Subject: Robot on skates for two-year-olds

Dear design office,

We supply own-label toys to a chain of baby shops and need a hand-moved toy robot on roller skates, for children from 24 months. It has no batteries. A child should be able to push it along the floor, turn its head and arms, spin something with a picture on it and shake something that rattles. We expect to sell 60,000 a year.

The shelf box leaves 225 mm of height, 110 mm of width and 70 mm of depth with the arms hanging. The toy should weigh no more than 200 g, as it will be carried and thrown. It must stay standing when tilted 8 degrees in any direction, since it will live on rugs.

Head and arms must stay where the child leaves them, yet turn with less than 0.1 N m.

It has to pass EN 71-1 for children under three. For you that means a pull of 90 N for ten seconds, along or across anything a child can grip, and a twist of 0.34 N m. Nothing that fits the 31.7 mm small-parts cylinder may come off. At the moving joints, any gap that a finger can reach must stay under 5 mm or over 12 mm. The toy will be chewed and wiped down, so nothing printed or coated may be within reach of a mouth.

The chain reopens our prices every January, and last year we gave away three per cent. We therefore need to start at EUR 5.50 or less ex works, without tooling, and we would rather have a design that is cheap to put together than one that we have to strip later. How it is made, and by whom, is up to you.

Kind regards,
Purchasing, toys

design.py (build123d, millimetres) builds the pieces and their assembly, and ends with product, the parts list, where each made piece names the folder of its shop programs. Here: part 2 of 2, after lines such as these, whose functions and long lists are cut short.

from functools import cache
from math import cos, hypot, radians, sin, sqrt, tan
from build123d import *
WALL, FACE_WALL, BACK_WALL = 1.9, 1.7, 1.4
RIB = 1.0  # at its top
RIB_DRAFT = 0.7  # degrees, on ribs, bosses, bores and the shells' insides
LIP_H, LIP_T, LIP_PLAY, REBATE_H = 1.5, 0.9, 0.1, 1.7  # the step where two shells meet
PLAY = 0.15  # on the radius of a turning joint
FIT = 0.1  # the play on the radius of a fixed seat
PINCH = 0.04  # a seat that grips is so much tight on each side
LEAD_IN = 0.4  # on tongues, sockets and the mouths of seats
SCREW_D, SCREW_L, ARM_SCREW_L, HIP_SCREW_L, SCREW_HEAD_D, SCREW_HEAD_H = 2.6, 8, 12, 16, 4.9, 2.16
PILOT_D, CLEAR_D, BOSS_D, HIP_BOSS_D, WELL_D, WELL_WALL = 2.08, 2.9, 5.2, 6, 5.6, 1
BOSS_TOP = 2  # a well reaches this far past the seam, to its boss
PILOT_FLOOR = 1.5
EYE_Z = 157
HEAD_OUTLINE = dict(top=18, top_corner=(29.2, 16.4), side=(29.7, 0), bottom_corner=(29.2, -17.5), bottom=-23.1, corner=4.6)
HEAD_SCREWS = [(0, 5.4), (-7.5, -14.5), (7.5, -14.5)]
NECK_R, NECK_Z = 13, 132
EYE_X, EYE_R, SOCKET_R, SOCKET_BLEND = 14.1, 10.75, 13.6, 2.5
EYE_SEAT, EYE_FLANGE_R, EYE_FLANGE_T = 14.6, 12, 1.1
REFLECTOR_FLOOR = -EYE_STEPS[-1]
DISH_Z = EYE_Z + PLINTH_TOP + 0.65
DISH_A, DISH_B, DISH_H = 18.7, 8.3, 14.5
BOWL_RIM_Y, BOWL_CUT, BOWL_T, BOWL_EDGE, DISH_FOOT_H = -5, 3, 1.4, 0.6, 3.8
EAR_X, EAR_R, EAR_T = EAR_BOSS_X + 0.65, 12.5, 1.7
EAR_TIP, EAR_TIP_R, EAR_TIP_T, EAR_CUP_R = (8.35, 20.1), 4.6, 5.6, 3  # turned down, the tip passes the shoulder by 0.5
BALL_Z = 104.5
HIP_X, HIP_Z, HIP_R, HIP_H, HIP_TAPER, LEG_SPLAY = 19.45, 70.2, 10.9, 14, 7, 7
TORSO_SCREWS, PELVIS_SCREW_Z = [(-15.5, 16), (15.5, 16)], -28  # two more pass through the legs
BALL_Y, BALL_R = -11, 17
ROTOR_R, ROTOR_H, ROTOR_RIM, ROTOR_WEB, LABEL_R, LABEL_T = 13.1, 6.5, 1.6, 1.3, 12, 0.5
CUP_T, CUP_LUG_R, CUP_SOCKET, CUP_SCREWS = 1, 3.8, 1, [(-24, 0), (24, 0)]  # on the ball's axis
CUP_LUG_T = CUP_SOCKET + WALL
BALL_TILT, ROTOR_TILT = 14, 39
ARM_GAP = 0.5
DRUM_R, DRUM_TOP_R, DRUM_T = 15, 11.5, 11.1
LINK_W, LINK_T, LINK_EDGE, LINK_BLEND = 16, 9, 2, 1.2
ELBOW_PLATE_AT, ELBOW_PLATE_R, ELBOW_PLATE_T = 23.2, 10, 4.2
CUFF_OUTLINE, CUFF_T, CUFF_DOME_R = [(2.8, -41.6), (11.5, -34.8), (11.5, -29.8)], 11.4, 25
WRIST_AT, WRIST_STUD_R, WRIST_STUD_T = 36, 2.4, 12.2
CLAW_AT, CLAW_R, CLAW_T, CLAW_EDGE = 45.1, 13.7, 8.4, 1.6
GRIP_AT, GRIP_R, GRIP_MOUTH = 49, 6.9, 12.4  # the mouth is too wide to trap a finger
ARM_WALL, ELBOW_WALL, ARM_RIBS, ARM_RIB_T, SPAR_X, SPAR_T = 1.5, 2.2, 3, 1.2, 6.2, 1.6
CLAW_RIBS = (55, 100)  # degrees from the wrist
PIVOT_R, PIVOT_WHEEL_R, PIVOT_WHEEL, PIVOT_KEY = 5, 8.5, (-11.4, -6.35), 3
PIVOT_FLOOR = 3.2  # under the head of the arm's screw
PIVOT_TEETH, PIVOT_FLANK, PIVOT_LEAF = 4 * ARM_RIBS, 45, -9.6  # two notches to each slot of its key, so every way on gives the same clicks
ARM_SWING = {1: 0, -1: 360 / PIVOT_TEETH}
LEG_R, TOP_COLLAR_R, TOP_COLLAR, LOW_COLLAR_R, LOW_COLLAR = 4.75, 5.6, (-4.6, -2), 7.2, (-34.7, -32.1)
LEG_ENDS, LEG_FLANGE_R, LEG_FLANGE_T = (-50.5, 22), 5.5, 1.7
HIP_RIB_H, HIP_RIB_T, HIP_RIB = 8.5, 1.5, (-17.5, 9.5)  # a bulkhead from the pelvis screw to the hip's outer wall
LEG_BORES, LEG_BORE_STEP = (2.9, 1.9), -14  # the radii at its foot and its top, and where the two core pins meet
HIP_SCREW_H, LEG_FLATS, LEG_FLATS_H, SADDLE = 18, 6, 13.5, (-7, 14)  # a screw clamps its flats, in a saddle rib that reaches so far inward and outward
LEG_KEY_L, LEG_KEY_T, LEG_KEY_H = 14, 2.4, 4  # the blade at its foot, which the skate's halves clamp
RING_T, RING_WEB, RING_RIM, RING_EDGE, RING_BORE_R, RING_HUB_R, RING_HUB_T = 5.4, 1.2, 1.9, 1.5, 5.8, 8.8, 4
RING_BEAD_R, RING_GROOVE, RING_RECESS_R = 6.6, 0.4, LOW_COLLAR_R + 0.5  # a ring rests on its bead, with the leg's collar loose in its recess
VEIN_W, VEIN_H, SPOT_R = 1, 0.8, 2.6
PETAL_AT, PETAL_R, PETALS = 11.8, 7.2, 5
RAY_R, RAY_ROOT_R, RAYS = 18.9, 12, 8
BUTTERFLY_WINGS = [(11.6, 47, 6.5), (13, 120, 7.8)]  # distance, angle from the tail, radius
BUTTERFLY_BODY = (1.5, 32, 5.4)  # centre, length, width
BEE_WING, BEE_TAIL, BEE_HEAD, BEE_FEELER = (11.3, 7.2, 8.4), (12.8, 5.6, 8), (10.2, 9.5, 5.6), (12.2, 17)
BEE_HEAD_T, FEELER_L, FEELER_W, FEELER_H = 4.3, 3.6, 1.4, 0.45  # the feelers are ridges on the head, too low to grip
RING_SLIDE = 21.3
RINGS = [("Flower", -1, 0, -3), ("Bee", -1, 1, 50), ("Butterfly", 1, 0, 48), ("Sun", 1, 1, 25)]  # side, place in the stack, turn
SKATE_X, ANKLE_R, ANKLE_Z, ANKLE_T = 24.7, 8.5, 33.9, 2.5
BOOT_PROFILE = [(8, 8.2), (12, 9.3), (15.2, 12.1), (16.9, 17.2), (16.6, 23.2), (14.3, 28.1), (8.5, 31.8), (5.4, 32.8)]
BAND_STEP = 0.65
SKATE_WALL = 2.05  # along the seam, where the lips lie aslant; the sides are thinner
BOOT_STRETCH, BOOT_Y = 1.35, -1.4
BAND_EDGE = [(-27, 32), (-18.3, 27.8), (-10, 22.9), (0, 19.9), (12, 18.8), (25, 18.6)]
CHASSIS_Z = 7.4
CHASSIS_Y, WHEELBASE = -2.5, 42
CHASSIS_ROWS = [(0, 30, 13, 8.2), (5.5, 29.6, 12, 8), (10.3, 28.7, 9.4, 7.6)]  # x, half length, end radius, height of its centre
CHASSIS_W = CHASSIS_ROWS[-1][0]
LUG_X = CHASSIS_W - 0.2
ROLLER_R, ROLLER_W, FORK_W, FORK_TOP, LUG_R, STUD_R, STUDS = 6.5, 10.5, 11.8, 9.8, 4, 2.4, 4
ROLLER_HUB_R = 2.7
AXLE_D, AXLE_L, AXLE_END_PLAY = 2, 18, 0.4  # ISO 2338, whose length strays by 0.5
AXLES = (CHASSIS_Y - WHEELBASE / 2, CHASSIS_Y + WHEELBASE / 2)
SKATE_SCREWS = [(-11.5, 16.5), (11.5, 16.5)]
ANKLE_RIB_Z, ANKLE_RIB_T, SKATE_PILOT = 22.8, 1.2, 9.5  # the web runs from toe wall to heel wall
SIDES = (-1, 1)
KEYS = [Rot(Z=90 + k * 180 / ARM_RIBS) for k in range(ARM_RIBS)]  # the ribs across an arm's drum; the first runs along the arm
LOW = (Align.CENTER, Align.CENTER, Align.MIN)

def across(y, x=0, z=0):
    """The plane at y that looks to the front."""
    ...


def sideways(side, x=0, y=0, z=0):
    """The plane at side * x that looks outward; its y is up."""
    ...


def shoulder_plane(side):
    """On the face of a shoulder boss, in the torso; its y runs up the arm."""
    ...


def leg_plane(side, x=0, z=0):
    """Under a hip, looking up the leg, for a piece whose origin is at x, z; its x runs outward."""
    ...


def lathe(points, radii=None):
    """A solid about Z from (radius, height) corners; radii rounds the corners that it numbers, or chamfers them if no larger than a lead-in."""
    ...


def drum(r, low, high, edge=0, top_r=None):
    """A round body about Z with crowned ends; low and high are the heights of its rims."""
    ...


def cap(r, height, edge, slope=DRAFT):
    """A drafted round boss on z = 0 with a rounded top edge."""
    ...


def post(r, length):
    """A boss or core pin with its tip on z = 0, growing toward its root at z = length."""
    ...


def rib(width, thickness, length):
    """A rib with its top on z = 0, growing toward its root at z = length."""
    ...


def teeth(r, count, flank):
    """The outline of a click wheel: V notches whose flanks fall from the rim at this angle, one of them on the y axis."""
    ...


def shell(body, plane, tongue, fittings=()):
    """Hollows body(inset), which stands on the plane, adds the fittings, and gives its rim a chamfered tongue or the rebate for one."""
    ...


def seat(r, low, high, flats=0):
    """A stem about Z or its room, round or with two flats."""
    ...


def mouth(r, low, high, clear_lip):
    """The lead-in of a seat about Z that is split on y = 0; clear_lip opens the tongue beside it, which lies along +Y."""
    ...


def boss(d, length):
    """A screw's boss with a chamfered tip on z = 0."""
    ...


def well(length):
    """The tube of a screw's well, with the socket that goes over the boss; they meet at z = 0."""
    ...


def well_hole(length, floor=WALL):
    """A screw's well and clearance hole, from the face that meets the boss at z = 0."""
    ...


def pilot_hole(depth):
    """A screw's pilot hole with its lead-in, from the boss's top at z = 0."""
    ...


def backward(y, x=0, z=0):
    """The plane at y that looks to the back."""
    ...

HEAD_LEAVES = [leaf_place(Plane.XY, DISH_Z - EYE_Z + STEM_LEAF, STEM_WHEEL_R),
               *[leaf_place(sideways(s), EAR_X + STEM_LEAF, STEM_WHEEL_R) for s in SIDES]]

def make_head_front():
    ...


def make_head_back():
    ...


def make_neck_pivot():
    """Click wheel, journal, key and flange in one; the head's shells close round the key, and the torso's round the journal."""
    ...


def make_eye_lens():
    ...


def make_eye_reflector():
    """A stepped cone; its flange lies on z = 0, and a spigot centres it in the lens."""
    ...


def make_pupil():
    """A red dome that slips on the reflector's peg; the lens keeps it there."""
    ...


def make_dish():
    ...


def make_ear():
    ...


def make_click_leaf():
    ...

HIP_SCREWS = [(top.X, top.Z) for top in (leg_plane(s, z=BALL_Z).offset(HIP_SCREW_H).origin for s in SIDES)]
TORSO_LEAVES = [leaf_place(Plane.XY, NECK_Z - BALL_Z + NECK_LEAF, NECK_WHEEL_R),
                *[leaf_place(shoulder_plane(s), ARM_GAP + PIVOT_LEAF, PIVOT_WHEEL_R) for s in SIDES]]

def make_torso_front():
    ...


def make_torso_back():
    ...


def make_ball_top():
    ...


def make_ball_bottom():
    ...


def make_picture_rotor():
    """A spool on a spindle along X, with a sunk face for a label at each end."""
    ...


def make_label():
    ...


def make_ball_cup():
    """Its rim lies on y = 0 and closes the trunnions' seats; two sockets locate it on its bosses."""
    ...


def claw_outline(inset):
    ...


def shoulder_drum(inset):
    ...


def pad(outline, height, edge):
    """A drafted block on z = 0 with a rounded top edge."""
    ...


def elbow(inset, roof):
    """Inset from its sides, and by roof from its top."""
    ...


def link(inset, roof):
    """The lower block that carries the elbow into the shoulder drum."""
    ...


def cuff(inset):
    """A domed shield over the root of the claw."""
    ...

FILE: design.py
def make_arm():
    """Cored from its inner face. The elbow runs at full height into the cuff, and a spine and two spars run from the shoulder's hub to the claw."""
    spar_end = SPAR_X / tan(radians(180 / ARM_RIBS))  # on the drum's rib beyond the hub
    with BuildPart() as ribs:
        with Locations(*[(s * SPAR_X, (spar_end - GRIP_AT) / 2) for s in SIDES]):
            add(rib(SPAR_T, GRIP_AT + spar_end, CUFF_T))
        with Locations(*KEYS):
            add(rib(2 * DRUM_R, ARM_RIB_T, CUFF_T))
        with Locations((0, -GRIP_AT / 2)):
            add(rib(ARM_RIB_T, GRIP_AT, CUFF_T))
        with Locations(*[Pos(Y=-GRIP_AT) * Rot(Z=s * angle) * Pos(Y=CLAW_R) for angle in CLAW_RIBS for s in SIDES]):
            add(rib(RIB, CLAW_R + 2, CLAW_T))
        add(post(BOSS_D / 2, CUFF_T))
    with BuildPart() as room:
        add([elbow(ELBOW_WALL, WALL), link(ELBOW_WALL, WALL)])
        add(drum(DRUM_R - 0.3, -1, DRUM_T, top_r=DRUM_R - 0.1), mode=Mode.SUBTRACT)
        add([shoulder_drum(ARM_WALL), cuff(ARM_WALL)])
        extrude(claw_outline(ARM_WALL), CLAW_T - ARM_WALL, dir=(0, 0, 1), taper=1)
        add(ribs.part, mode=Mode.SUBTRACT)
    with BuildPart() as part:
        add(shoulder_drum(0))
        add(link(0, 0))
        fillet(part.edges(Select.NEW).filter_by(lambda edge: edge.center().Z > 1), LINK_BLEND)
        add([elbow(0, 0), cuff(0), pad(claw_outline(0), CLAW_T, CLAW_EDGE)])
        with Locations((0, -ELBOW_PLATE_AT)):
            add(cap(ELBOW_PLATE_R, ELBOW_PLATE_T, 0.6))
        with Locations((0, -WRIST_AT, CUFF_T - 1)):
            add(cap(WRIST_STUD_R, WRIST_STUD_T - CUFF_T + 1, 1.2))
        add(room.part, mode=Mode.SUBTRACT)
        add(pilot_hole(DRUM_T - PILOT_FLOOR), mode=Mode.SUBTRACT)
    return part.part


def make_shoulder_pivot():
    """Journal, captive flange and click wheel in one; six notches key it on the ribs of the arm, whose face is z = 0."""
    low, high = PIVOT_WHEEL
    with BuildPart() as part:
        add(lathe([(0, high), (PIVOT_R, high), (PIVOT_R - 0.11, PIVOT_KEY), (0, PIVOT_KEY)], {2: 0.4}))
        extrude(Pos(Z=high) * Rot(Z=90) * teeth(PIVOT_WHEEL_R, PIVOT_TEETH, PIVOT_FLANK), high - low, dir=(0, 0, -1))
        add(post(BOSS_D / 2 + FIT, PIVOT_KEY + 1), mode=Mode.SUBTRACT)
        with Locations(*KEYS):
            add(rib(4 * PIVOT_R, ARM_RIB_T + 2 * FIT, PIVOT_KEY + 1), mode=Mode.SUBTRACT)
        with Locations(Rot(X=180)):
            add(well_hole(-low, PIVOT_FLOOR), mode=Mode.SUBTRACT)
            add(Pos(Z=-high + WALL) * post(PIVOT_WHEEL_R - 2.3, high - low), mode=Mode.SUBTRACT)
    return part.part


# Legs and rings


def leg_bores():
    """From the foot and from the top."""
    (low, high), (low_r, high_r), slope = LEG_ENDS, LEG_BORES, tan(radians(0.6))
    return [lathe([(0, end), (r, end), (r - abs(end - LEG_BORE_STEP) * slope, LEG_BORE_STEP), (0, LEG_BORE_STEP)]) for end, r in ((low - 1, low_r), (high + 1, high_r))]


def make_leg():
    """About Z, with z = 0 at the hip; the ankle's faces lean by the splay, so that the skate stands level."""
    level = Plane(leg_plane(1).to_local_coords(Vector(HIP_X + (HIP_Z - ANKLE_Z) * tan(radians(LEG_SPLAY)), 0, ANKLE_Z)), z_dir=(sin(radians(LEG_SPLAY)), 0, cos(radians(LEG_SPLAY))))
    (low, high), under_rib = LEG_ENDS, HIP_RIB_H - HIP_RIB_T / 2 - 0.2
    with BuildPart() as part:
        add(seat(LEG_R, low, high))
        chamfer(part.edges().filter_by(GeomType.CIRCLE), LEAD_IN)
        with BuildSketch(Plane.YZ):
            for s in SIDES:
                flat = s * LEG_FLATS / 2
                Polygon((flat, LEG_FLATS_H), (flat + s * 2, LEG_FLATS_H - 2), (flat + s * 2, high + 1), (flat, high + 1), align=None)
        extrude(amount=LEG_R, both=True, mode=Mode.SUBTRACT)
        add(drum(TOP_COLLAR_R, *TOP_COLLAR, 0.7))
        add(drum(LOW_COLLAR_R, *LOW_COLLAR, 0.6))
        add(drum(LEG_FLANGE_R, WALL + 0.05, WALL + LEG_FLANGE_T, LEAD_IN))
        add(drum(LEG_FLANGE_R, under_rib - LEG_FLANGE_T, under_rib, LEAD_IN))
        with Locations(level):
            add(drum(LEG_FLANGE_R, 0.26, 2.7, 0.2))
            add(drum(LEG_FLANGE_R, -SKATE_WALL - LEG_FLANGE_T, -SKATE_WALL - 0.05, LEAD_IN))
        with Locations(*[way(s * LEG_KEY_L / 2, 0, low + 0.6 + LEG_KEY_H / 2) for s, way in zip(SIDES, (backward, across))]):
            add(rib(LEG_KEY_T, LEG_KEY_H, LEG_KEY_L / 2 - 1))
        with Locations(across(0, 0, HIP_SCREW_H), backward(0, 0, HIP_SCREW_H)):
            add(post(CLEAR_D / 2, LEG_R), mode=Mode.SUBTRACT)
        add(leg_bores(), mode=Mode.SUBTRACT)
    return part.part


def ring(outline, fields, veins=None):
    """A flat figure about z = 0 with a rounded rim, sunk fields with low veins on both faces, and a hub that hangs loosely on a leg."""
    with BuildSketch() as sunk:
        add(fields)
        Circle(RING_HUB_R, mode=Mode.SUBTRACT)
    with BuildPart() as part:
        add(pad(outline, RING_T / 2, RING_EDGE))
        extrude([Pos(Z=RING_WEB / 2) * blended(field, -0.5) for field in sunk.faces()], RING_T, dir=(0, 0, 1), mode=Mode.SUBTRACT)
        if veins:
            extrude(veins, RING_WEB / 2 + VEIN_H, dir=(0, 0, 1))
        face = RING_HUB_T / 2
        add(lathe([(0, 0), (RING_BORE_R, 0), (RING_BORE_R + 0.03, face), (RING_BEAD_R, face), (RING_BEAD_R + 0.1, face - RING_GROOVE), (RING_RECESS_R, face - RING_GROOVE),
                   (RING_RECESS_R + 0.6, RING_T), (0, RING_T)], {2: LEAD_IN}), mode=Mode.SUBTRACT)
        mirror(about=Plane.XY)
    return part.part


def blended(sketch, radius):
    """The sketch with its inside corners rounded, or with a negative radius its outside corners."""
    return Face(sketch.face().outer_wire().offset_2d(radius).offset_2d(-radius))


def make_flower_ring():
    with BuildSketch() as outline:
        Circle(RING_HUB_R)
        with PolarLocations(PETAL_AT, PETALS, -90):
            Circle(PETAL_R)
    with BuildSketch() as fields:
        with PolarLocations(PETAL_AT, PETALS, -90):
            Circle(PETAL_R - RING_RIM)
    with BuildSketch() as veins:
        with PolarLocations(PETAL_AT - 1, PETALS, -90):
            SlotOverall(PETAL_R + 1, VEIN_W)
    return ring(blended(outline.sketch, 0.8), fields.sketch, veins.sketch)


def make_sun_ring():
    pitch = 360 / RAYS
    at = lambda r, angle: Vector(r, 0).rotate(Axis.Z, angle)
    with BuildSketch() as outline:
        with BuildLine():
            for k in range(RAYS):
                ThreePointArc(at(RAY_ROOT_R, k * pitch), at(RAY_R - 2.9, (k + 0.42) * pitch), at(RAY_R, (k + 0.95) * pitch))
                Line(at(RAY_R, (k + 0.95) * pitch), at(RAY_ROOT_R, (k + 1) * pitch))
        make_face()
        fillet(outline.vertices().filter_by(lambda v: hypot(v.X, v.Y) > RAY_R - 1), 2.1)
    with BuildSketch() as fields:
        with PolarLocations(0, RAYS):
            Polygon(at(7, 0.06 * pitch), at(11.4, 0.18 * pitch), at(14, 0.44 * pitch), at(15.6, 0.78 * pitch), at(7, 0.78 * pitch), align=None)
    return ring(blended(outline.sketch, 0.8), fields.sketch)


def make_butterfly_ring():
    wings = [(Rot(Z=s * angle) * Pos(0, -far), r) for far, angle, r in BUTTERFLY_WINGS for s in SIDES]
    with BuildSketch() as outline:
        Circle(RING_HUB_R + 1.5)
        with Locations((0, BUTTERFLY_BODY[0])):
            SlotOverall(*BUTTERFLY_BODY[1:], rotation=90)
        for place, r in wings:
            with Locations(place):
                Circle(r)
    with BuildSketch() as fields:
        for place, r in wings:
            with Locations(place):
                Circle(r - RING_RIM)
        with Locations((0, BUTTERFLY_BODY[0])):
            SlotOverall(BUTTERFLY_BODY[1] - 2 * RING_RIM, BUTTERFLY_BODY[2] - 2 * RING_RIM, rotation=90)
    with BuildSketch() as spots:
        with Locations(*[place * Pos(Y=-1) for place, r in wings[2:]]):
            Circle(SPOT_R)
            Circle(SPOT_R - VEIN_W, mode=Mode.SUBTRACT)
        with Locations(*[place * Pos(Y=-1) for place, r in wings[:2]]):
            Circle(SPOT_R / 2)
    return ring(blended(outline.sketch, 0.8), fields.sketch, spots.sketch)


def make_bee_ring():
    """It looks along -Y."""
    lobes = [((s * BEE_WING[0], 0), *BEE_WING[1:]) for s in SIDES] + [((0, BEE_TAIL[0]), *BEE_TAIL[1:])]
    with BuildSketch() as outline:
        Circle(RING_HUB_R + 1.5)
        for centre, a, b in lobes:
            with Locations(centre):
                SlotOverall(2 * b, 2 * a, rotation=90)
    with BuildSketch() as fields:
        for centre, a, b in lobes:
            with Locations(centre):
                SlotOverall(2 * (b - RING_RIM), 2 * (a - RING_RIM), rotation=90)
    with BuildPart() as head:
        with BuildSketch(Plane.XY.shift_origin((0, -BEE_HEAD[0]))):
            SlotOverall(2 * BEE_HEAD[1], 2 * BEE_HEAD[2])
        extrude(amount=BEE_HEAD_T / 2, both=True)
        fillet(head.edges().filter_by(Axis.Z, reverse=True), 2)
        Cylinder(RING_HUB_R, RING_T, mode=Mode.SUBTRACT)
        far, angle = BEE_FEELER
        with BuildSketch():
            with Locations(*[Rot(Z=s * angle) * Pos(0, -far) for s in SIDES]):
                SlotOverall(FEELER_L, FEELER_W, rotation=90)
        extrude(amount=BEE_HEAD_T / 2 + FEELER_H, both=True)
    with BuildSketch() as veins:
        with Locations((0, BEE_TAIL[0] + 1), *[(s * BEE_WING[0], 0) for s in SIDES]):
            SlotOverall(2 * BEE_TAIL[1] - RING_RIM, VEIN_W)
    with BuildPart() as part:
        add(ring(blended(outline.sketch, 0.8), fields.sketch, veins.sketch))
        add(head.part)
    return part.part


# Skate


def boot(inset):
    """The half of the boot at +x: a turned form, stretched to the length of a foot."""
    line = Edge.make_spline([Vector(r, 0, z) for r, z in BOOT_PROFILE])
    low = lambda k: min(max(6 - k, 0) / 3, 1) * (inset > BAND_STEP)  # low down, where the band goes all round, the hollow follows the band
    points = [line @ (k / 14) + (line % (k / 14)).rotate(Axis.Y, -90) * (inset - BAND_STEP * low(k)) for k in range(15)]
    with BuildPart() as part:
        with BuildSketch(Plane.XZ):
            with BuildLine():
                curve = Spline([(p.X, p.Z) for p in points])
                Polyline(curve @ 1, (0, points[-1].Z), (0, points[0].Z), curve @ 0)
            make_face()
        revolve(axis=Axis.Z, revolution_arc=180)
    # the hollow is stretched a little more, which keeps the wall even at toe and heel and under the band
    more = max(inset - BAND_STEP, 0) / (max(r for r, z in BOOT_PROFILE) - inset)
    return Pos(Y=BOOT_Y) * scale(Rot(Z=-90) * part.part, (1 + more / 3, BOOT_STRETCH + (BOOT_STRETCH - 1) * more, 1), about=(0, 0, 0), mode=Mode.PRIVATE)


def sole(inset):
    """The underside of the frame, or with any inset its upper side, so that the halves butt here without a lip. It thickens toward the side, for draft."""
    return Plane((0, 0, CHASSIS_Z + (FACE_WALL if inset else 0)), z_dir=(tan(radians(-RIB_DRAFT if inset else RIB_DRAFT)), 0, 1))


def chassis(inset):
    """The half at +x of the frame under the boot, with a mudguard over each roller."""
    with BuildPart() as part:
        for x, half, r, z in CHASSIS_ROWS:
            with BuildSketch(Plane((x, CHASSIS_Y, z), (0, 1, 0), (1, 0, 0))):
                SlotOverall(2 * (half - inset), 2 * (r - inset))
        loft()
        if inset:
            split(bisect_by=sideways(-1, inset * FACE_WALL / SKATE_WALL - CHASSIS_W))
        fillet(part.edges().group_by(Axis.X)[-1], max(1.3 - inset, 0.4))
        split(bisect_by=sole(inset))
    return part.part


@cache
def skate_body(inset):
    """The half of a skate at +x, solid, inset from its outside."""
    inset *= SKATE_WALL / WALL
    with BuildPart() as part:
        add(boot(BAND_STEP + inset))
        if inset == 0:
            with BuildPart(mode=Mode.PRIVATE) as band:
                with BuildSketch(Plane.YZ):
                    with BuildLine():
                        edge = Spline(BAND_EDGE)
                        Polyline(edge @ 1, (BAND_EDGE[-1][0], 0), (BAND_EDGE[0][0], 0), edge @ 0)
                    make_face()
                extrude(amount=20, dir=(1, 0, -0.03))
                add(boot(0), mode=Mode.INTERSECT)
            add(band.part)
        add(chassis(inset))
        add(drum(ANKLE_R - inset, ANKLE_Z - ANKLE_T - 2 * inset, ANKLE_Z - inset, max(1.15 - inset, 0.5)))
        split(bisect_by=Plane.YZ)
    return part.part


def forks():
    """The windows that the rollers stand in."""
    width, length = FORK_TOP + 2, 2 * ROLLER_R + 6
    return [Plane((FORK_W / 2, y + s * 2.3, FORK_TOP - width / 2), (0, 1, 0), (-1, 0, 0)) * rib(length, width, FORK_W / 2 + 3) for s, y in zip(SIDES, AXLES)]


def ankle_seat(inner, grow=0.0):
    """The seats that grip the leg and its blade, in a half at +x; the leg leans toward the inner half."""
    low, r = LEG_ENDS[0] - 0.5, LEG_R - PINCH + grow
    with BuildPart() as part:
        with Locations(leg_plane(1, x=SKATE_X)):
            add(seat(r, low, LOW_COLLAR[1]))
            with Locations((0, 0, low)):
                Box(LEG_KEY_T - PINCH + 2 * grow, LEG_KEY_L + 2 * (LEAD_IN + grow), LEG_KEY_H + 2, align=LOW)
        if inner:
            mirror(about=Plane.YZ, mode=Mode.REPLACE)
        add(Rot(Z=90) * mouth(r, ANKLE_Z - 2 * ANKLE_T, ANKLE_Z + 1, not inner))
    return part.part


def skate_half(inner):
    """The half at +x. The inner half has the screws' wells and the rebate, the outer one the bosses and the tongue."""
    screws = [sideways(1, -BOSS_TOP if inner else BOSS_TOP, y, z) for y, z in SKATE_SCREWS]
    axles = [sideways(1, FORK_W / 2, y, ROLLER_R) for y in AXLES]
    studs = [AXLES[0] + k * WHEELBASE / (STUDS - 1) for k in range(STUDS)]
    socket_r, socket_end = AXLE_D / 2 + FIT, (AXLE_L - FORK_W) / 2 + AXLE_END_PLAY
    with BuildPart() as web:
        add(sideways(1, 0, 0, ANKLE_RIB_Z) * rib(WHEELBASE + 8, ANKLE_RIB_T, 18))
        add(skate_body(WALL - 0.3), mode=Mode.INTERSECT)
    with BuildPart() as inside:
        with Locations(*screws):
            add(well(22) if inner else boss(BOSS_D, 22))
        if inner:  # the web's middle reaches past the rebate, to the blade
            add(sideways(1, 0, 0, ANKLE_RIB_Z) * rib(2 * LEG_KEY_L, ANKLE_RIB_T, REBATE_H))
        add(skate_body(WALL - 0.3).fuse(Pos(-5, -16, 12) * Solid.make_box(6, 32, 9)), mode=Mode.INTERSECT)
    with BuildPart() as trim:
        with Locations(*axles):
            add(post(LUG_R, LUG_X - FORK_W / 2))
        with Locations(*[sideways(1, LUG_X - 1.4, y, ROLLER_R) for y in studs[1:-1]]):
            add(post(STUD_R + 0.2, 1.4))
        with Locations(*[sideways(1, CHASSIS_W - 0.6, y, ROLLER_R) for y in studs]):
            add(cap(STUD_R, 2.8, 2.1))
    with BuildPart() as part:
        add(shell(skate_body, Plane.YZ, tongue=not inner, fittings=[web.part]))
        add(forks(), mode=Mode.SUBTRACT)
        add([inside.part, trim.part])
        add(ankle_seat(inner), mode=Mode.SUBTRACT)
        with Locations(*axles):
            add(lathe([(0, -0.1), (socket_r + 0.4, -0.1), (socket_r, 0.3), (socket_r, socket_end), (0, socket_end)]), mode=Mode.SUBTRACT)
        with Locations(*screws):
            add(well_hole(22) if inner else pilot_hole(SKATE_PILOT), rotation=(0, 0, 90), mode=Mode.SUBTRACT)
    return part.part

def make_left_skate_outer():
    return skate_half(inner=False)


def make_right_skate_inner():
    return skate_half(inner=True)


def make_left_skate_inner():
    with BuildPart() as part:
        add(mirror(skate_half(inner=True), Plane.YZ, mode=Mode.PRIVATE))
    return part.part


def make_right_skate_outer():
    with BuildPart() as part:
        add(mirror(skate_half(inner=False), Plane.YZ, mode=Mode.PRIVATE))
    return part.part


def make_roller():
    """About Z: tread, web and hub."""
    half, bore, hub = ROLLER_W / 2, AXLE_D / 2 + PLAY, ROLLER_HUB_R
    with BuildPart() as part:
        add(lathe([(bore, 0), (ROLLER_R, 0), (ROLLER_R - 0.06, half), (ROLLER_R - 1.2, half), (ROLLER_R - 1.35, 0.6), (hub + 0.1, 0.6), (hub, FORK_W / 2 - PLAY), (bore + 0.3, FORK_W / 2 - PLAY), (bore, FORK_W / 2 - 0.45)],
                  {2: 0.5, 4: 0.4, 5: 0.4}))
        mirror(about=Plane.XY)
    return part.part


def make_axle_pin():
    with BuildPart() as part:
        Cylinder(AXLE_D / 2, AXLE_L, align=LOW)
        chamfer(part.edges().filter_by(GeomType.CIRCLE), 0.2)
    return part.part


def make_screw(length=SCREW_L):
    r = SCREW_HEAD_D / 2
    with BuildPart() as part:
        add(lathe([(0, -length), (0.25, -length), (SCREW_D / 2, 2.08 - length), (SCREW_D / 2, 0), (r, 0), (r, 1.25), (1.65, SCREW_HEAD_H), (0, SCREW_HEAD_H)]))
        with BuildSketch(Plane.XY.offset(SCREW_HEAD_H)):
            Rectangle(2.6, 0.6)
            Rectangle(0.6, 2.6)
        extrude(amount=-1.2, mode=Mode.SUBTRACT)
    return part.part


def make_arm_screw():
    return make_screw(ARM_SCREW_L)


def make_hip_screw():
    return make_screw(HIP_SCREW_L)


if __name__ == "__main__":
    head, torso = Pos(Z=EYE_Z), Pos(Z=BALL_Z)
    ball = torso * Pos(Y=BALL_Y) * Rot(X=-BALL_TILT)
    rotor = torso * Pos(Y=BALL_Y) * Rot(X=90 + ROTOR_TILT)
    eyes = [head * across(-EYE_SEAT, s * EYE_X).location for s in SIDES]
    arms = [torso * shoulder_plane(s).offset(ARM_GAP).location * Rot(Z=-s * ARM_SWING[s]) for s in SIDES]
    legs = {s: leg_plane(s).location for s in SIDES}
    skates = {s: Pos(X=s * SKATE_X) for s in SIDES}
    rollers = [sideways(1, s * SKATE_X, y, ROLLER_R).location for s in SIDES for y in AXLES]
    ring_z = [LOW_COLLAR[1] + RING_HUB_T / 2 + 0.06 + k * (RING_T + 0.02) for k in (0, 1)]
    rings = {name: legs[s] * Pos(Z=ring_z[k]) * Rot(Z=turn + (s < 0) * 180) for name, s, k, turn in RINGS}
    screws = ([head * backward(WALL - BOSS_TOP, x, z).location for x, z in HEAD_SCREWS]
              + [torso * backward(WALL - BOSS_TOP, x, z).location for x, z in TORSO_SCREWS]
              + [torso * backward(BALL_Y + CUP_LUG_T, x, z).location for x, z in CUP_SCREWS]
              + [skates[s] * sideways(-s, WALL - BOSS_TOP, y, z).location for s in SIDES for y, z in SKATE_SCREWS]
              + [torso * backward(REBATE_H + WALL, 0, PELVIS_SCREW_Z).location])
    arm_screws = [place * Rot(X=180) * Pos(Z=PIVOT_FLOOR) for place in arms]
    hip_screws = [torso * backward(LEG_FLATS / 2 + WALL, x, z).location for x, z in HIP_SCREWS]
    lens, reflector, pupil, ear, leaf, label = make_eye_lens(), make_eye_reflector(), make_pupil(), make_ear(), make_click_leaf(), make_label()
    arm, pivot, leg, roller, axle_pin = make_arm(), make_shoulder_pivot(), make_leg(), make_roller(), make_axle_pin()
    screw, arm_screw, hip_screw = make_screw(), make_arm_screw(), make_hip_screw()

    assembly = Compound(children=[
        torso * make_torso_front(),  # Torso front-1
        torso * make_torso_back(),  # Torso back-1
        torso * Pos(Y=BALL_Y) * make_ball_cup(),  # Ball cup-1
        ball * make_ball_top(),  # Ball top-1
        ball * Rot(X=180) * make_ball_bottom(),  # Ball bottom-1
        rotor * make_picture_rotor(),  # Picture rotor-1
        rotor * Pos(Z=ROTOR_H - LABEL_T) * label,  # Space label-1
        rotor * Pos(Z=-ROTOR_H) * label,  # Gear label-1
        head * make_head_front(),  # Head front-1
        head * make_head_back(),  # Head back-1
        Pos(Z=NECK_Z) * make_neck_pivot(),  # Neck pivot-1
        *[place * lens for place in eyes],  # Eye lens
        *[place * Pos(Z=-EYE_FLANGE_T) * reflector for place in eyes],  # Eye reflector
        *[place * Pos(Z=-EYE_FLANGE_T - REFLECTOR_FLOOR) * pupil for place in eyes],  # Pupil
        Pos(Z=DISH_Z) * make_dish(),  # Dish-1
        *[head * Rot(Z=90 - 90 * s) * Pos(X=EAR_X) * ear for s in SIDES],  # Ear
        *[head * place.location * leaf for place in HEAD_LEAVES],  # Click leaf
        *[torso * place.location * leaf for place in TORSO_LEAVES],  # Click leaf
        *[place * arm for place in arms],  # Arm
        *[place * pivot for place in arms],  # Shoulder pivot
        *[legs[s] * leg for s in SIDES],  # Leg
        rings["Flower"] * make_flower_ring(),  # Flower ring-1
        rings["Bee"] * make_bee_ring(),  # Bee ring-1
        rings["Butterfly"] * make_butterfly_ring(),  # Butterfly ring-1
        rings["Sun"] * make_sun_ring(),  # Sun ring-1
        skates[-1] * make_right_skate_outer(),  # Right skate outer-1
        skates[-1] * make_right_skate_inner(),  # Right skate inner-1
        skates[1] * make_left_skate_outer(),  # Left skate outer-1
        skates[1] * make_left_skate_inner(),  # Left skate inner-1
        *[place * roller for place in rollers],  # Roller
        *[place * Pos(Z=-AXLE_L / 2) * axle_pin for place in rollers],  # Axle pin
        *[place * screw for place in screws],  # Screw
        *[place * arm_screw for place in arm_screws],  # Arm screw
        *[place * hip_screw for place in hip_screws],  # Hip screw
    ])

    LIME, PURPLE, GREY = "#6fc010 plastic", "#8757dd plastic", "#aeacb2 plastic"
    finishes = {
        "Torso front": LIME, "Torso back": LIME, "Head front": LIME, "Head back": LIME, "Ball cup": "#d9b400 plastic", "Picture rotor": "#e46fc6 plastic", "Arm": PURPLE,
        "Eye reflector": "chrome",
        "Flower ring": "#3f6fd0 plastic", "Bee ring": "#fbc31c plastic", "Butterfly ring": "#86dcd0 plastic", "Sun ring": "#ee2a2a plastic",
        "Right skate outer": PURPLE, "Right skate inner": PURPLE, "Left skate outer": PURPLE, "Left skate inner": PURPLE,
    }
    # Nylon for what is slender or runs under an acetal leaf
    nylon = {"Dish": GREY, "Ear": GREY, "Neck pivot": LIME, "Shoulder pivot": "white plastic"}
    clear = {"Ball top": "clear", "Ball bottom": "clear", "Eye lens": "clear", "Pupil": "#d0202c transparent plastic"}
    made = lambda name, material, finish, **more: {"folder": name.lower().replace(" ", "_"), "material": material, "finish": finish, **more}

    copies = lambda name, *numbers: [f"{name}-{k}" for k in numbers]
    axis = lambda place: Plane(place).z_dir
    hinge = lambda name, on, moves, place: {"name": name, "type": "hinge", "on": on, "moves": moves, "at": list(place.position), "axis": list(axis(place))}
    put = lambda *names, way=None: {"put": list(names), **({"from": list(way), "travel": 60} if way else {})}
    BACK, HANDS = Vector(0, 1, 0), [(1, "right", -1), (2, "left", 1)]
    WHEELS = [f"{hand} {end} roller" for k, hand, s in HANDS for end in ("front", "rear")]

    product = {
        "name": "Skating robot activity toy",
        "yearly": 60000,
        "pieces": {
            **{name: made(name, "ABS", finish) for name, finish in finishes.items()},
            **{name: made(name, "PA6", finish) for name, finish in nylon.items()},
            **{name: made(name, "PC", finish) for name, finish in clear.items()},
            "Leg": made("Leg", "PA6-GF30", GREY),
            "Click leaf": made("Click leaf", "acetal (POM)", "white plastic", flexible=True),
            "Roller": made("Roller", "PP", GREY),
            "Space label": made("Label", "card", "#4f6a9e paint"),
            "Gear label": made("Label", "card", "#f4d21e paint"),
            "Axle pin": {"bought": "ISO2338 2x18"},
            "Screw": {"bought": "TAPPING 2.6x8"},
            "Arm screw": {"bought": "TAPPING 2.6x12"},
            "Hip screw": {"bought": "TAPPING 2.6x16"},
        },
        "bodies": {
            "body": ["Torso front-1", "Torso back-1"],
            "head": ["Head front-1", "Head back-1", "Neck pivot-1", *copies("Eye lens", 1, 2), *copies("Eye reflector", 1, 2), *copies("Pupil", 1, 2), *copies("Click leaf", 1, 2, 3), *copies("Screw", 1, 2, 3)],
            "dish": ["Dish-1"],
            **{f"{hand} ear": [f"Ear-{k}"] for k, hand, s in HANDS},
            **{f"{hand} arm": [f"Arm-{k}", f"Shoulder pivot-{k}", f"Arm screw-{k}"] for k, hand, s in HANDS},
            "ball": ["Ball top-1", "Ball bottom-1"],
            "picture": ["Picture rotor-1", "Space label-1", "Gear label-1"],
            **{name.lower(): [f"{name} ring-1"] for name, s, k, turn in RINGS},
            **{wheel: [f"Roller-{k}"] for k, wheel in enumerate(WHEELS, 1)},
        },
        "joins": [
            ["Ball top-1", "Ball bottom-1", "weld"],  # ultrasonic; the ridge on the tongue is drawn as moulded, before it melts
            ["Space label-1", "Picture rotor-1", "glue"],
            ["Gear label-1", "Picture rotor-1", "glue"],
            *[[f"Leg-{k}", shell_copy, "clamp"] for k, hand, s in HANDS for shell_copy in ("Torso front-1", "Torso back-1", f"{hand.title()} skate outer-1", f"{hand.title()} skate inner-1")],
        ],
        "joints": [
            {**hinge("neck", "body", "head", Pos(Z=NECK_Z)), "holds_by": ["Click leaf-4", "Neck pivot-1"]},
            {**hinge("dish", "head", "dish", Pos(Z=DISH_Z)), "holds_by": ["Click leaf-1", "Dish-1"]},
            *[{**hinge(f"{hand} ear", "head", f"{hand} ear", sideways(s, EAR_X, 0, EYE_Z).location), "holds_by": [f"Click leaf-{1 + k}", f"Ear-{k}"]} for k, hand, s in HANDS],
            # The shoulders have no stop. An arm passes over the top with the head turned aside; with the face forward, the claw meets the head at 138 degrees.
            *[{**hinge(f"{hand} shoulder", "body", f"{hand} arm", arms[k - 1]), "after": {"neck": 90}, "holds_by": [f"Click leaf-{4 + k}", f"Shoulder pivot-{k}"]} for k, hand, s in HANDS],
            hinge("ball", "body", "ball", ball * Rot(Y=90)),
            hinge("picture", "ball", "picture", ball * Rot(Y=90)),
            *[{**hinge(name.lower(), "body", name.lower(), legs[s] * Pos(Z=ring_z[k])), "type": "turn-slide", "range": {"slide": [0, RING_SLIDE]}, "slack": True, "holds_by": "hand",
               **({} if k else {"after": {f"{RINGS[n + 1][0].lower()}.slide": RING_SLIDE}})} for n, (name, s, k, turn) in enumerate(RINGS)],
            *[hinge(wheel, "body", wheel, place) for wheel, place in zip(WHEELS, rollers)],
        ],
        "bends": [["Click leaf-1", "Dish-1"], ["Click leaf-2", "Ear-1"], ["Click leaf-3", "Ear-2"], ["Click leaf-4", "Neck pivot-1"],
                  ["Click leaf-5", "Shoulder pivot-1"], ["Click leaf-6", "Shoulder pivot-2"]],
        "rolls": {"along": [0, -1, 0], "wheels": [[wheel, f"Roller-{k}"] for k, wheel in enumerate(WHEELS, 1)]},
        "order": [
            {"group": "picture", "steps": [put("Picture rotor-1"), put("Space label-1", way=axis(rotor)), put("Gear label-1", way=-axis(rotor))]},
            {"group": "ball", "steps": [put("Ball bottom-1"), put("@picture", way=axis(ball)), put("Ball top-1", way=axis(ball))]},
            *[{"group": f"{hand} eye", "steps": [put(f"Eye reflector-{k}"), put(f"Pupil-{k}", way=-BACK), put(f"Eye lens-{k}", way=-BACK)]} for k, hand, s in HANDS],
            # Head and torso are built face down. Each stem lies free in its seat, with a flange on either side of the wall;
            # the leaves come last, with the back shell, and press the stems in. Shell and screws come from above.
            {"group": "head back", "steps": [put("Head back-1"), put(*copies("Click leaf", 1, 2, 3), way=-BACK)]},
            {"group": "head", "steps": [put("Head front-1"), put("@right eye", way=BACK), put("@left eye", way=BACK), put("Dish-1", *copies("Ear", 1, 2), "Neck pivot-1", way=BACK),
                                        put("@head back", way=BACK), put(*copies("Screw", 1, 2, 3), way=BACK)]},
            *[{"group": f"{hand} arm", "steps": [put(f"Arm-{k}"), put(f"Shoulder pivot-{k}", way=-axis(arms[k - 1])), put(f"Arm screw-{k}", way=-axis(arms[k - 1]))]} for k, hand, s in HANDS],
            *[{"group": f"{hand} leg", "steps": [
                put(f"{hand.title()} skate outer-1"), put(*copies("Axle pin", 2 * k - 1, 2 * k), way=(-s, 0, 0)), put(*copies("Roller", 2 * k - 1, 2 * k), way=(-s, 0, 0)),
                put(f"Leg-{k}", way=(-s, 0, 0)), put(f"{hand.title()} skate inner-1", way=(-s, 0, 0)), put(*copies("Screw", 6 + 2 * k, 7 + 2 * k), way=(-s, 0, 0)),
                *[put(f"{name} ring-1", way=axis(legs[s])) for name, side, level, turn in RINGS if side == s]]} for k, hand, s in HANDS],
            {"group": "torso back", "steps": [put("Torso back-1"), put(*copies("Click leaf", 4, 5, 6), way=-BACK)]},
            put("Torso front-1"),
            put("@ball", way=BACK),
            put("Ball cup-1", way=BACK),
            put(*copies("Screw", 6, 7), way=BACK),
            *[put(f"@{group}", way=BACK) for group in ("head", "right arm", "left arm", "right leg", "left leg", "torso back")],
            put(*copies("Screw", 4, 5, 12), *copies("Hip screw", 1, 2), way=BACK),
        ],
        "show": [
            {"move": {"neck": 51.4, "dish": 180, "right shoulder": -90, "left shoulder": 60, "ball": 180, "roll": 40}, "seconds": 1.5},
            {"move": {"neck": -51.4, "right ear": 72, "left ear": 72, "right shoulder": 90, "left shoulder": -90, "ball": 540, "picture": -180, "bee.slide": 18, "sun.slide": 18, "bee.turn": 90, "sun.turn": -90, "roll": 100}, "seconds": 2},
            {"move": {"flower.slide": 15, "butterfly.slide": 15, "flower.turn": 72, "dish": 360, "roll": 120}, "seconds": 0.8},
            {"move": {"flower.slide": 0, "butterfly.slide": 0, "roll": 135}, "seconds": 0.5},
            {"move": {"neck": 0, "right ear": 0, "left ear": 0, "right shoulder": 0, "left shoulder": 0, "ball": 720, "picture": -360, "bee.slide": 0, "sun.slide": 0, "roll": 160}, "seconds": 1.4},
        ],
        "spec": {
            "size": [99, None, 200],
            "grams": 157,
            # the toy test: a pull of 90 N for ten seconds along or across what a child can grip, and as much on the ball
            "loads": [{"on": copy, "newtons": 90, "way": way, "at": at} for copy, way, at in (
                ("Ear-2", [1, 0, 0], [EAR_X + EAR_TIP[0], 0, EYE_Z + EAR_TIP[1]]),
                ("Dish-1", [0, 0, 1], [0, BOWL_RIM_Y, DISH_Z + DISH_H]),
                ("Arm-2", [1, 0, 0], list((arms[1] * Pos(GRIP_R + ARM_WALL, -GRIP_AT - 3, CLAW_T / 2)).position)),
                ("Left skate outer-1", [0, 1, 0], [SKATE_X + CHASSIS_W, CHASSIS_Y, SKATE_SCREWS[0][1]]),
                ("Right skate inner-1", [-1, 0, 0], [CHASSIS_W - SKATE_X, CHASSIS_Y, SKATE_SCREWS[0][1]]),
                ("Bee ring-1", [0, 0, 1], list((rings["Bee"] * Pos(Y=1 - BEE_HEAD[0] - BEE_HEAD[2])).position)),
                ("Ball top-1", [0, 1, 0], list((ball * Pos(0, -BALL_R, 1)).position)),
                ("Head front-1", [0, 0, 1], [0, 0, EYE_Z + HEAD_OUTLINE["top"]]))],
        },
    }
